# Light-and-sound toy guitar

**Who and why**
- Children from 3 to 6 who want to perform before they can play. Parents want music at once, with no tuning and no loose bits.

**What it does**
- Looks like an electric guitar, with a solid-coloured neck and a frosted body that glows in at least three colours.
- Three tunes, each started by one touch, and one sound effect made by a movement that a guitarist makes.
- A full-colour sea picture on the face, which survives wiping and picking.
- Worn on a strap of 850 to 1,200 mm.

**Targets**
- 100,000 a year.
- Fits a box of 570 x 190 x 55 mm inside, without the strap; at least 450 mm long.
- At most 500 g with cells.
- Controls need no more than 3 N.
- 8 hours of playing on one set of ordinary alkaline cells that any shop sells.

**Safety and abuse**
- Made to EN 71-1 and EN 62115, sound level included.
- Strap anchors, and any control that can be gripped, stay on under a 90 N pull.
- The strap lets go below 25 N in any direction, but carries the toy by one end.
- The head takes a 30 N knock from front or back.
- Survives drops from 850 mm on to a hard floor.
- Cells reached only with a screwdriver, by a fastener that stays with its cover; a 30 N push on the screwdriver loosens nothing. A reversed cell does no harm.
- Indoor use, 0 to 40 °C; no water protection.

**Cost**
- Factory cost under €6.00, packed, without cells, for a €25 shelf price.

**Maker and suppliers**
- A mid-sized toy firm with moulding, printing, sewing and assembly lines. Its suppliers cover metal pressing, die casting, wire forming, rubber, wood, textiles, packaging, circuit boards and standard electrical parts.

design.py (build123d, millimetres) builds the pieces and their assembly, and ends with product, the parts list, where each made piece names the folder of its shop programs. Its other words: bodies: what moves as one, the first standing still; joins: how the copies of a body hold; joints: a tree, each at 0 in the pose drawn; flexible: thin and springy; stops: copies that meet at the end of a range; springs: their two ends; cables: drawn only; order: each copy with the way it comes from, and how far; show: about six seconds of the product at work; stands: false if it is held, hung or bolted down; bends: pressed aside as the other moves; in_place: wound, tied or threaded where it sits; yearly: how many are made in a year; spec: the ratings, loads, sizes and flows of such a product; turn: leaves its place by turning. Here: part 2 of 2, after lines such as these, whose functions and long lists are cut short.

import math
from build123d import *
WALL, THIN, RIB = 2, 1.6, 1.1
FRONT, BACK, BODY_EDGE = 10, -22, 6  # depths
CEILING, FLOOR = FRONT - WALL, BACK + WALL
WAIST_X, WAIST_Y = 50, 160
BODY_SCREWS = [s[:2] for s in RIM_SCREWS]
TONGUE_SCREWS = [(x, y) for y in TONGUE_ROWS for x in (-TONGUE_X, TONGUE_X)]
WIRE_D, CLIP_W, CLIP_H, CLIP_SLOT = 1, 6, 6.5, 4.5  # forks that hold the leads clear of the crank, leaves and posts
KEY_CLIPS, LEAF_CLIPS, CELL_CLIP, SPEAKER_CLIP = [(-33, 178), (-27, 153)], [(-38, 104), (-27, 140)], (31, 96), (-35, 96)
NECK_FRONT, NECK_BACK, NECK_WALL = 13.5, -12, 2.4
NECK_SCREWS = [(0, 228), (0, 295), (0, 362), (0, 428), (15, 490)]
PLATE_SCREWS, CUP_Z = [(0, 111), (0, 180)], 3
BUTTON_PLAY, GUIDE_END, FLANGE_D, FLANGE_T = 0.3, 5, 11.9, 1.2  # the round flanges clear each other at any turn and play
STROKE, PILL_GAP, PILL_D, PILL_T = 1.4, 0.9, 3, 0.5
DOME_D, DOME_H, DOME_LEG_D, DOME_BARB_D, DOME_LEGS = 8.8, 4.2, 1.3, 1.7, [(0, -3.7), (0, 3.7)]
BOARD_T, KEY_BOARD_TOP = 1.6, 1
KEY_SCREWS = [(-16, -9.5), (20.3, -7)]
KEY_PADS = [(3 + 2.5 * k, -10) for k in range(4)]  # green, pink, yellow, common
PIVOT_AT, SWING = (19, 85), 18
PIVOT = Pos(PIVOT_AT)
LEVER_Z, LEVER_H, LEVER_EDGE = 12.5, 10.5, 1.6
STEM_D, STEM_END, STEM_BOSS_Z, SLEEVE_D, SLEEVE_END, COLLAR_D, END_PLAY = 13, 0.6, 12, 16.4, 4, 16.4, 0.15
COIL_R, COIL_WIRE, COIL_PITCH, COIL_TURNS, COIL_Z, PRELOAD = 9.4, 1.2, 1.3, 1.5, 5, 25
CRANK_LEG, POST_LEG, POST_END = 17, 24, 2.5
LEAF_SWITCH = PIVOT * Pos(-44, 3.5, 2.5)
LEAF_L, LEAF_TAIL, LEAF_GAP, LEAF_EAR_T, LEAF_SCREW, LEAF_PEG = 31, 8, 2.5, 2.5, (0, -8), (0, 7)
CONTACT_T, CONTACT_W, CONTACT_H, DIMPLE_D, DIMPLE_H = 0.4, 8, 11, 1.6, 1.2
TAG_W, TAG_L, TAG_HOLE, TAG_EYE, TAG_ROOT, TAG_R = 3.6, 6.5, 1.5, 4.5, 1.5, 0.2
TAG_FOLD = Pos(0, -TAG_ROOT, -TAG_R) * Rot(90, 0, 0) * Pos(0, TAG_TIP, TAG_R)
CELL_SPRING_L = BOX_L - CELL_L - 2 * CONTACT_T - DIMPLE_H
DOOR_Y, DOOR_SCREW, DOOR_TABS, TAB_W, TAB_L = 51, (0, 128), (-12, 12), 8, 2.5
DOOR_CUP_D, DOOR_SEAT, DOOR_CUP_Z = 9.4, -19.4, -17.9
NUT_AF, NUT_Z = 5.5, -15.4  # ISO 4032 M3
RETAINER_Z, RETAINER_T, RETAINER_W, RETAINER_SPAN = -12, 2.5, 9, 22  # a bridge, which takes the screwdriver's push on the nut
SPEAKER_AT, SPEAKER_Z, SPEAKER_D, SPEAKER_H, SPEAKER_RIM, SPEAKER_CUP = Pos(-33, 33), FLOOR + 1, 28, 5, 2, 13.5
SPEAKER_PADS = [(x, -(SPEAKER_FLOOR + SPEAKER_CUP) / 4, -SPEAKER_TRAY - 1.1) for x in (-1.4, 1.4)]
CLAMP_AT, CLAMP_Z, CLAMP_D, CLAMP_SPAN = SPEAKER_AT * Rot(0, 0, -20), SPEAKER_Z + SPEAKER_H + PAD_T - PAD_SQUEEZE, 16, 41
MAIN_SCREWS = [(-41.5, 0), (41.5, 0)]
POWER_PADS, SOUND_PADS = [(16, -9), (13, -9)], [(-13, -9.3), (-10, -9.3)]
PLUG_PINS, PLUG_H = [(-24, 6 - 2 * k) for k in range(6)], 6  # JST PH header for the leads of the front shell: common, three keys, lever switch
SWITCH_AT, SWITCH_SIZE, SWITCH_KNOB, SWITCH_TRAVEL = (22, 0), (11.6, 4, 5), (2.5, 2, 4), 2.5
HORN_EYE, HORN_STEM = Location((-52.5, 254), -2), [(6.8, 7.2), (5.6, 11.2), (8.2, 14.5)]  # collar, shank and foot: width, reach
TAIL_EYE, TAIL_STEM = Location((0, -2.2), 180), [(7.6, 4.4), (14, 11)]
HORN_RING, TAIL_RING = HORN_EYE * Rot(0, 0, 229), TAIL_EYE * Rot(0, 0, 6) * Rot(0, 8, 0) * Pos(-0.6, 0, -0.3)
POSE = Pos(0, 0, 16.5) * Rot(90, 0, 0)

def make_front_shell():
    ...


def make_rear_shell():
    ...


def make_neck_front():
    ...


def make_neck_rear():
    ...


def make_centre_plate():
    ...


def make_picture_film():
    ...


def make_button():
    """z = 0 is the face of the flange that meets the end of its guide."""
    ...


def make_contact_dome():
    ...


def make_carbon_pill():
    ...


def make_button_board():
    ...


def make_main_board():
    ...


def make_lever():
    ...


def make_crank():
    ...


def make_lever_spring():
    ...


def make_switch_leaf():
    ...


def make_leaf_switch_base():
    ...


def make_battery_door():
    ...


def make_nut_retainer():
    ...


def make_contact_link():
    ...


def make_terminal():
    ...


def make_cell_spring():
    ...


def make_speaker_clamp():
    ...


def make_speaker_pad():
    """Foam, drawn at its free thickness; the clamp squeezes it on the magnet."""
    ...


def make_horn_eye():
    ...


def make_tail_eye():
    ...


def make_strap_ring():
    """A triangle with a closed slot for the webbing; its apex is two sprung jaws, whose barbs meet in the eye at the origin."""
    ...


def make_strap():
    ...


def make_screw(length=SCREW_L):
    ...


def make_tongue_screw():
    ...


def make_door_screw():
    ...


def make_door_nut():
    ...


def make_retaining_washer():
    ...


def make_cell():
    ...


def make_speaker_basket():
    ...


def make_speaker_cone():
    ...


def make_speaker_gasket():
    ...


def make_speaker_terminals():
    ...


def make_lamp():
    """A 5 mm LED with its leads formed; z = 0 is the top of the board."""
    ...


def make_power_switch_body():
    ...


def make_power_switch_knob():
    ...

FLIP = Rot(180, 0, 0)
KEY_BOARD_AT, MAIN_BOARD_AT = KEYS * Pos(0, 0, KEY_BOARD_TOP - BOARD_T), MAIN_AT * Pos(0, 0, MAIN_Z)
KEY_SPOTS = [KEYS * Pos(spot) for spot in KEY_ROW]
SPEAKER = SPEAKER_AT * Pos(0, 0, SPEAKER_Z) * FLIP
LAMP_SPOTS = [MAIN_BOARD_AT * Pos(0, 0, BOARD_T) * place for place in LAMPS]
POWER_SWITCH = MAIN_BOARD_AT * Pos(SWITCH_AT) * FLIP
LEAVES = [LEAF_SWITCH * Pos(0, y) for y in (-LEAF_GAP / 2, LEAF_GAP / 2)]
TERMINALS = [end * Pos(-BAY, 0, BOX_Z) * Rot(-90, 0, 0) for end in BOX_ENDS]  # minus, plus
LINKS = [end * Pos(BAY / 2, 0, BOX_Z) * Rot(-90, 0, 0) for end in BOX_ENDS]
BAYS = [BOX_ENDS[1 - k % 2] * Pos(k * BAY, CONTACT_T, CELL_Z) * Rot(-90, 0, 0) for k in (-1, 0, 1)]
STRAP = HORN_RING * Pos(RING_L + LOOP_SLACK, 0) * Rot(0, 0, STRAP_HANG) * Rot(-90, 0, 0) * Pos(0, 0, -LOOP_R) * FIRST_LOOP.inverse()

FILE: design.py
SCREWS = {
    "body": [Pos(x, y, -WALL) * FLIP for x, y in BODY_SCREWS],
    "neck": [Pos(x, y, -WALL) * FLIP for x, y in NECK_SCREWS],
    "plate": [Pos(x, y, CUP_Z) * FLIP for x, y in PLATE_SCREWS],
    "keys": [KEY_BOARD_AT * Pos(spot) * FLIP for spot in KEY_SCREWS],
    "leaf switch": [LEAF_SWITCH * Pos(*LEAF_SCREW, -LEAF_EAR_T) * FLIP],
    "clamp": [CLAMP_AT * Pos(x, 0, CLAMP_Z + THIN) for x in (-CLAMP_SPAN / 2, CLAMP_SPAN / 2)],
    "retainer": [Pos(DOOR_SCREW) * Pos(x, 0, RETAINER_Z + RETAINER_T) for x in (-RETAINER_SPAN / 2, RETAINER_SPAN / 2)],
    "crank": [PIVOT * Pos(0, 0, STEM_BOSS_Z - WALL) * FLIP],
    "main board": [MAIN_BOARD_AT * Pos(x, y, BOARD_T) for x, y in MAIN_SCREWS],
}

if __name__ == "__main__":
    button, dome, pill, tapping, ring = make_button(), make_contact_dome(), make_carbon_pill(), make_screw(), make_strap_ring()
    assembly = Compound(children=[
        POSE * make_front_shell(),  # Front shell-1
        POSE * make_rear_shell(),  # Rear shell-1
        POSE * make_neck_front(),  # Neck front-1
        POSE * make_neck_rear(),  # Neck rear-1
        POSE * make_centre_plate(),  # Centre plate-1
        POSE * make_picture_film(),
        POSE * KEY_SPOTS[0] * Pos(0, 0, GUIDE_END) * button,  # Green button-1
        POSE * KEY_SPOTS[1] * Pos(0, 0, GUIDE_END) * button,  # Pink button-1
        POSE * KEY_SPOTS[2] * Pos(0, 0, GUIDE_END) * button,  # Yellow button-1
        *[POSE * spot * Pos(0, 0, KEY_BOARD_TOP) * dome for spot in KEY_SPOTS],  # Contact dome
        *[POSE * spot * Pos(0, 0, KEY_BOARD_TOP) * pill for spot in KEY_SPOTS],  # Carbon pill
        POSE * KEY_BOARD_AT * make_button_board(),  # Button board-1
        POSE * PIVOT * make_lever(),  # Lever-1
        POSE * PIVOT * make_crank(),  # Crank-1
        POSE * PIVOT * Pos(0, 0, COIL_Z) * Rot(0, 0, 90) * make_lever_spring(),  # Lever spring-1
        POSE * LEAF_SWITCH * make_leaf_switch_base(),  # Leaf switch base-1
        *[POSE * place * make_switch_leaf() for place in LEAVES],  # Switch leaf
        POSE * MAIN_BOARD_AT * make_main_board(),  # Main board-1
        POSE * LAMP_SPOTS[0] * make_lamp(),  # Red LED-1
        POSE * LAMP_SPOTS[1] * make_lamp(),  # Green LED-1
        POSE * LAMP_SPOTS[2] * make_lamp(),  # Blue LED-1
        POSE * LAMP_SPOTS[3] * make_lamp(),  # Yellow LED-1

        POSE * POWER_SWITCH * make_power_switch_body(),  # Power switch body-1
        POSE * POWER_SWITCH * make_power_switch_knob(),  # Power switch knob-1
        POSE * SPEAKER * make_speaker_basket(),  # Speaker basket-1
        POSE * SPEAKER * make_speaker_cone(),  # Speaker cone-1
        POSE * SPEAKER * make_speaker_gasket(),  # Speaker gasket-1
        POSE * SPEAKER * make_speaker_terminals(),  # Speaker terminals-1
        POSE * SPEAKER_AT * Pos(0, 0, SPEAKER_Z + SPEAKER_H) * make_speaker_pad(),  # Speaker pad-1
        POSE * CLAMP_AT * Pos(0, 0, CLAMP_Z) * make_speaker_clamp(),  # Speaker clamp-1
        *[POSE * place * make_terminal() for place in TERMINALS],  # Terminal
        *[POSE * place * make_contact_link() for place in LINKS],  # Contact link
        *[POSE * bay * make_cell_spring() for bay in BAYS],  # Cell spring
        *[POSE * bay * Pos(0, 0, CELL_SPRING_L) * make_cell() for bay in BAYS],  # Cell
        POSE * make_battery_door(),  # Battery door-1
        POSE * Pos(*DOOR_SCREW, DOOR_SEAT) * FLIP * make_door_screw(),  # Door screw-1
        POSE * Pos(*DOOR_SCREW, NUT_Z - THIN) * FLIP * make_retaining_washer(),  # Retaining washer-1
        POSE * Pos(*DOOR_SCREW, NUT_Z) * make_door_nut(),  # Door nut-1
        POSE * Pos(*DOOR_SCREW, RETAINER_Z) * make_nut_retainer(),  # Nut retainer-1
        POSE * HORN_EYE * make_horn_eye(),  # Horn eye-1
        POSE * TAIL_EYE * make_tail_eye(),  # Tail eye-1
        *[POSE * place * Rot(90, 0, 0) * ring for place in (HORN_RING, TAIL_RING)],  # Strap ring
        POSE * STRAP * make_strap(),  # Strap-1
        *[POSE * place * tapping for places in SCREWS.values() for place in places],  # Screw
        *[POSE * Pos(x, y, -2 * WALL) * FLIP * make_tongue_screw() for x, y in TONGUE_SCREWS],  # Tongue screw
    ])


def point(place, *at):
    return list((POSE * place * Pos(*at)).position)


def screws(job):
    jobs = [name for name, places in SCREWS.items() for _ in places]
    return [f"Screw-{k + 1}" for k, name in enumerate(jobs) if name == job]


def copies(piece, count):
    return [f"{piece}-{k + 1}" for k in range(count)]


def made(folder, material, finish, **more):
    return {"folder": folder, "material": material, "finish": finish, **more}


def wire(colour, *points):
    """A soldered lead through points of the face-up frame, each with its heading."""
    # Hot-melt relieves each joint; the front shell's leads end in one plug, with 50 of slack past their last fork. None is drawn
    return {"d": WIRE_D, "finish": f"{colour} plastic",
            "through": [["frame", point(place, *at), [way[0], -way[2], way[1]]] for place, at, way in points]}


def forks(spots, root, layer, way):
    """A lead's points in the slots of wire clips, where the leads lie in layers."""
    return [(Pos(spot), (0, 0, root - math.copysign(CLIP_H - CLIP_SLOT + (layer + 0.5) * WIRE_D, root)), way) for spot in spots]


def plug(pin):
    return MAIN_BOARD_AT, (*PLUG_PINS[pin], BOARD_T + PLUG_H), IN


def put(names, side, travel=40):
    return {"put": names, "from": side, "travel": travel}


AHEAD, BEHIND = [0, -1, 0], [0, 1, 0]
IN, UP, DOWN = (0, 0, -1), (0, 1, 0), (0, -1, 0)
BLUE, FROSTED = "#6cc6ea plastic", "frosted clear"
SPEAKER_UNIT, SWITCH_UNIT, LEAF_UNIT = "small loudspeaker 28 x 5, 8 ohm, 0.5 W", "slide switch SPDT, 11.6 x 4, 2.5 mm travel, lever 4", "leaf switch, normally open, 0.5 A 16 V"
COLOURS, LAMP_COLOURS = ["Green", "Pink", "Yellow"], ["Red", "Green", "Blue", "Yellow"]
SPEAKER_PARTS = ["Speaker basket-1", "Speaker cone-1", "Speaker gasket-1", "Speaker terminals-1"]
PULL, KNOCK = 90, 30  # newtons
SPRING_SEATS = ["Terminal-1", "Contact link-2", "Contact link-1"]

product = {
    "name": "Light-and-sound toy guitar",
    "yearly": 100000,
    "pieces": {
        "Front shell": made("front_shell", "PP", FROSTED),
        "Rear shell": made("rear_shell", "PP", FROSTED),
        "Battery door": made("battery_door", "PP", FROSTED),
        "Neck front": made("neck_front", "ABS", BLUE),
        "Neck rear": made("neck_rear", "ABS", BLUE),
        "Centre plate": made("centre_plate", "ABS", BLUE),
        "Picture film": made("picture_film", "PP", "#5fa3b4 plastic"),
        "Green button": made("button", "ABS", "#bfdc3c plastic"),
        "Pink button": made("button", "ABS", "#fa55c0 plastic"),
        "Yellow button": made("button", "ABS", "#ecce58 plastic"),
        "Contact dome": made("contact_dome", "silicone", "white rubber"),
        "Button board": made("button_board", "FR4", "#d09a62 plastic"),
        "Main board": made("main_board", "FR4", "green"),
        "Lever": made("lever", "acetal (POM)", BLUE),
        "Crank": made("crank", "acetal (POM)", BLUE),
        "Lever spring": made("lever_spring", "stainless spring steel 301", "stainless steel", flexible=True),
        "Speaker clamp": made("speaker_clamp", "ABS", BLUE),
        "Speaker pad": made("speaker_pad", "foam", "black rubber"),
        "Nut retainer": made("nut_retainer", "ABS", BLUE),
        "Terminal": made("terminal", "steel DC01", "nickel", set=True),
        "Contact link": made("contact_link", "steel DC01", "nickel", set=True),
        "Cell spring": made("cell_spring", "spring steel", "nickel"),
        "Horn eye": made("horn_eye", "acetal (POM)", BLUE),
        "Tail eye": made("tail_eye", "acetal (POM)", BLUE),
        "Strap ring": made("strap_ring", "acetal (POM)", BLUE),
        "Strap": made("strap", "fabric", "#8fd6ee fabric"),  # woven PP webbing
        "Carbon pill": {"bought": "conductive rubber pill 3 x 0.5", "material": "silicone", "finish": "black rubber", "grams": 0.005},
        "Leaf switch base": {"bought": LEAF_UNIT, "material": "pa6", "finish": "white plastic", "grams": 0.7},
        "Switch leaf": {"bought": LEAF_UNIT, "material": "phosphor bronze", "finish": "bronze", "grams": 0.2, "flexible": True},
        "Power switch body": {"bought": SWITCH_UNIT, "material": "zinc steel", "finish": "zinc steel", "grams": 0.5},
        "Power switch knob": {"bought": SWITCH_UNIT, "material": "pom", "finish": "black plastic", "grams": 0.05},
        **{f"{colour} LED": {"bought": f"5 mm LED lamp, {colour.lower()}, 20 mA, 60 degree beam, formed leads", "material": "epoxy", "finish": "led", "grams": 0.3}
           for colour in LAMP_COLOURS},
        "Speaker basket": {"bought": SPEAKER_UNIT, "material": "zinc steel", "finish": "#7fb6e0 paint", "grams": 5.2},
        "Speaker cone": {"bought": SPEAKER_UNIT, "material": "paper or polyester film", "finish": "black", "grams": 0.16, "flexible": True},
        "Speaker gasket": {"bought": SPEAKER_UNIT, "material": "grey board", "finish": "grey", "grams": 0.08},
        "Speaker terminals": {"bought": SPEAKER_UNIT, "material": "epoxy board with solder pads", "finish": "green", "grams": 0.03},
        "Cell": {"bought": "CELL AA"},
        "Screw": {"bought": "TAPPING 2.6x8"},
        "Tongue screw": {"bought": "TAPPING 2.6x12"},
        "Door screw": {"bought": "ISO7045 M3x8"},
        "Door nut": {"bought": "ISO4032 M3"},
        "Retaining washer": {"bought": "screw retaining washer M3, nylon", "material": "pa6", "finish": "white plastic", "grams": 0.02},
    },
    "bodies": {
        "frame": ["Front shell-1"],
        **{f"{colour.lower()} button": [f"{colour} button-1"] for colour in COLOURS},
        "lever": ["Lever-1", "Crank-1", *screws("crank")],
        "power knob": ["Power switch knob-1"],
    },
    "joins": [
        ["Front shell-1", "Picture film-1", "overmould"],
        ["Speaker pad-1", "Speaker basket-1", "glue"],
        *[[dome, pill, "overmould"] for dome, pill in zip(copies("Contact dome", 3), copies("Carbon pill", 3))],
        *[[dome, "Button board-1", "snap"] for dome in copies("Contact dome", 3)],
        *[[plate, "Rear shell-1", "stake"] for plate in copies("Terminal", 2) + copies("Contact link", 2)],  # the tag is folded over
        *[[spring, seat, "solder"] for spring, seat in zip(copies("Cell spring", 3), SPRING_SEATS)],
        ["Power switch body-1", "Main board-1", "solder"],
        *[[f"{colour} LED-1", "Main board-1", "solder"] for colour in LAMP_COLOURS],
        ["Strap ring-1", "Horn eye-1", "snap"],
        ["Strap ring-2", "Tail eye-1", "snap"],
        *[["Strap-1", ring, "sew"] for ring in copies("Strap ring", 2)],  # each end is looped through its ring's slot and bar-tacked to itself
    ],
    "joints": [
        *[{"name": colour.lower(), "type": "slide", "on": "frame", "moves": f"{colour.lower()} button", "at": point(spot, 0, 0, FRONT),
           "axis": BEHIND, "range": [0, STROKE]} for colour, spot in zip(COLOURS, KEY_SPOTS)],
        {"name": "tremolo", "type": "hinge", "on": "frame", "moves": "lever", "at": point(PIVOT, 0, 0, CEILING), "axis": BEHIND, "range": [0, SWING]},
        {"name": "power", "type": "slide", "on": "frame", "moves": "power knob", "at": point(POWER_SWITCH, 0, 0, SWITCH_SIZE[2]),
         "axis": [1, 0, 0], "range": [0, SWITCH_TRAVEL]},
    ],
    "stops": [
        *[{"joint": colour.lower(), "at": at, "between": [f"{colour} button-1", other]}
          for colour in COLOURS for at, other in ((0, "Front shell-1"), (STROKE, "Button board-1"))],
        *[{"joint": "tremolo", "at": at, "between": ["Crank-1", "Front shell-1"]} for at in (0, SWING)],
    ],
    "springs": [
        {"copy": "Lever spring-1", "from": ["frame", point(PIVOT, POST_LEG, -COIL_R, COIL_Z + COIL_TURNS * COIL_PITCH)],
         "to": ["lever", point(PIVOT, CRANK_LEG, COIL_R, COIL_Z)]},
        *[{"copy": f"Contact dome-{k + 1}", "from": ["frame", point(spot, 0, 0, KEY_BOARD_TOP)],
           "to": [f"{colour.lower()} button", point(spot, 0, 0, KEY_BOARD_TOP + DOME_H)]} for k, (colour, spot) in enumerate(zip(COLOURS, KEY_SPOTS))],
    ],
    "bends": [[leaf, "Crank-1"] for leaf in copies("Switch leaf", 2)],
    "cables": [
        wire("red", (TERMINALS[1] * TAG_FOLD, (0, -TAG_EYE, CONTACT_T), UP), (MAIN_BOARD_AT, (*POWER_PADS[0], BOARD_T), IN)),
        wire("black", (TERMINALS[0] * TAG_FOLD, (0, -TAG_EYE, CONTACT_T), (1, -1, 0)), (Pos(), (23, 52, -6), (1, 0, 0)), (Pos(), (31, 66, -11), UP),
             *forks([CELL_CLIP], FLOOR, 1, UP), (Pos(), (26, 124, -6), (-1, 1, 0)), (MAIN_BOARD_AT, (*POWER_PADS[1], BOARD_T), IN)),
        *[wire("yellow", (SPEAKER, pad, (0, 1, 0.5)), *forks([SPEAKER_CLIP], FLOOR, k, UP), (Pos(), (-27 + 2 * k, 126, -6), (1, 1, 0)),
               (MAIN_BOARD_AT, (*SOUND_PADS[k], BOARD_T), IN)) for k, pad in enumerate(SPEAKER_PADS)],
        *[wire("blue", (leaf, (-LEAF_TAIL, 0, 2), (-1, 0, 0)), *forks(LEAF_CLIPS, CEILING, k + 1, UP), plug(4 + k)) for k, leaf in enumerate(LEAVES)],
        *[wire("grey", (KEY_BOARD_AT, (*pad, 0), IN), *forks(KEY_CLIPS[:1], CEILING, k, DOWN), (Pos(), (-32 + k, WAIST_Y + 1, -1), DOWN),
               *forks(KEY_CLIPS[1:], CEILING, k, DOWN), plug(3 - k)) for k, pad in enumerate(KEY_PADS)],
    ],
    "order": [
        {"put": ["Picture film-1"]},  # laid in the mould, and the shell is shot behind it
        put(["Front shell-1"], BEHIND),
        put(["Centre plate-1"], AHEAD),
        put(screws("plate"), BEHIND),
        put(["Lever-1"], AHEAD),
        put(["Lever spring-1"], BEHIND),  # slack; its long leg is hooked behind the post once the crank is screwed on
        put(["Crank-1"], BEHIND),
        put(screws("crank"), BEHIND),
        put(["Leaf switch base-1", *copies("Switch leaf", 2)], BEHIND),
        put(screws("leaf switch"), BEHIND),
        *[put([f"{colour} button-1"], BEHIND) for colour in COLOURS],
        *[{"group": f"dome {k}", "steps": [{"put": [f"Carbon pill-{k}"]}, put([f"Contact dome-{k}"], AHEAD)]} for k in (1, 2, 3)],
        {"group": "keys", "steps": [{"put": ["Button board-1"]}, *[put([f"@dome {k}"], AHEAD) for k in (1, 2, 3)]]},
        put(["@keys"], BEHIND),
        put(screws("keys"), BEHIND),
        {"group": "neck", "steps": [{"put": ["Neck front-1"]}, put(["Neck rear-1"], BEHIND), put(screws("neck"), BEHIND)]},
        put(["@neck"], BEHIND),
        put(["Horn eye-1", "Tail eye-1"], BEHIND),
        *[{"group": f"contact {k + 1}", "steps": [{"put": [seat]}, put([f"Cell spring-{k + 1}"], [0, 0, (-1) ** k])]} for k, seat in enumerate(SPRING_SEATS)],
        {"group": "main board", "steps": [{"put": ["Main board-1"]}, put([f"{colour} LED-1" for colour in LAMP_COLOURS], AHEAD),
                                          put(["Power switch body-1", "Power switch knob-1"], BEHIND)]},
        {"group": "back", "steps": [
            {"put": ["Rear shell-1"]},
            *[put([name], BEHIND) for name in ("@contact 1", "@contact 2", "@contact 3", "Terminal-2")],
            put(["Door nut-1"], AHEAD),
            put(["Nut retainer-1"], AHEAD),
            put(screws("retainer"), AHEAD),
            put(SPEAKER_PARTS, AHEAD),
            put(["Speaker pad-1"], AHEAD),
            put(["Speaker clamp-1"], AHEAD),
            put(screws("clamp"), AHEAD),
            put(["@main board"], AHEAD),
            put(screws("main board"), AHEAD)]},
        put(["@back"], BEHIND),
        put(screws("body") + copies("Tongue screw", 4), BEHIND),
        put(copies("Cell", 3), BEHIND),
        put(["Retaining washer-1"], BEHIND),
        {"put": ["Battery door-1"], "turn": {"at": point(Pos(), 0, DOOR_Y, BACK), "axis": [1, 0, 0], "angle": -15}, "path": [[0, 0.6, 2.2], [0, 30, 0]]},
        put(["Door screw-1"], BEHIND),
        *[put([f"Strap ring-{k + 1}"], [round(b - a, 3) for a, b in zip(point(place, 0, 0, 0), point(place, 1, 0, 0))], 10)
          for k, place in enumerate((HORN_RING, TAIL_RING))],
        {"put": ["Strap-1"], "in_place": "threaded"},  # limp, and sewn to its rings beforehand
    ],
    "show": [
        {"move": {"power": SWITCH_TRAVEL}, "seconds": 0.5},
        {"move": {"green": STROKE}, "seconds": 0.4},
        {"light": True, "seconds": 0.6},
        {"move": {"green": 0, "pink": STROKE}, "seconds": 0.6},
        {"move": {"pink": 0, "yellow": STROKE}, "seconds": 0.6},
        {"move": {"yellow": 0, "tremolo": SWING}, "seconds": 0.9},
        *[{"move": {"tremolo": at}, "seconds": 0.8} for at in (0, SWING, 0)],
    ],
    "stands": False,
    "spec": {"size": [None, None, 517], "grams": 370, "volts": 4.5, "watts": 0.9,
             "loads": [*[{"on": "Horn eye-1", "newtons": PULL, "way": way, "at": point(HORN_EYE, 0, 0, 0)} for way in ([0, 0, 1], [-1, 0, 0])],
                       {"on": "Tail eye-1", "newtons": PULL, "way": [0, 0, -1]},
                       {"on": "Lever-1", "newtons": PULL, "way": AHEAD, "at": point(PIVOT, 15, 62, LEVER_Z + LEVER_H)},
                       *[{"on": "Neck front-1", "newtons": KNOCK, "way": way, "at": point(Pos(), *NECK_SCREWS[-1], NECK_FRONT)} for way in (AHEAD, BEHIND)],
                       {"joint": "tremolo", "newtons": KNOCK}],
             "work": [{"drive": "tremolo", "by": "finger", "out": "tremolo", "travel": SWING},
                      *[{"drive": colour.lower(), "by": "finger", "out": colour.lower(), "travel": STROKE} for colour in COLOURS]]},
}
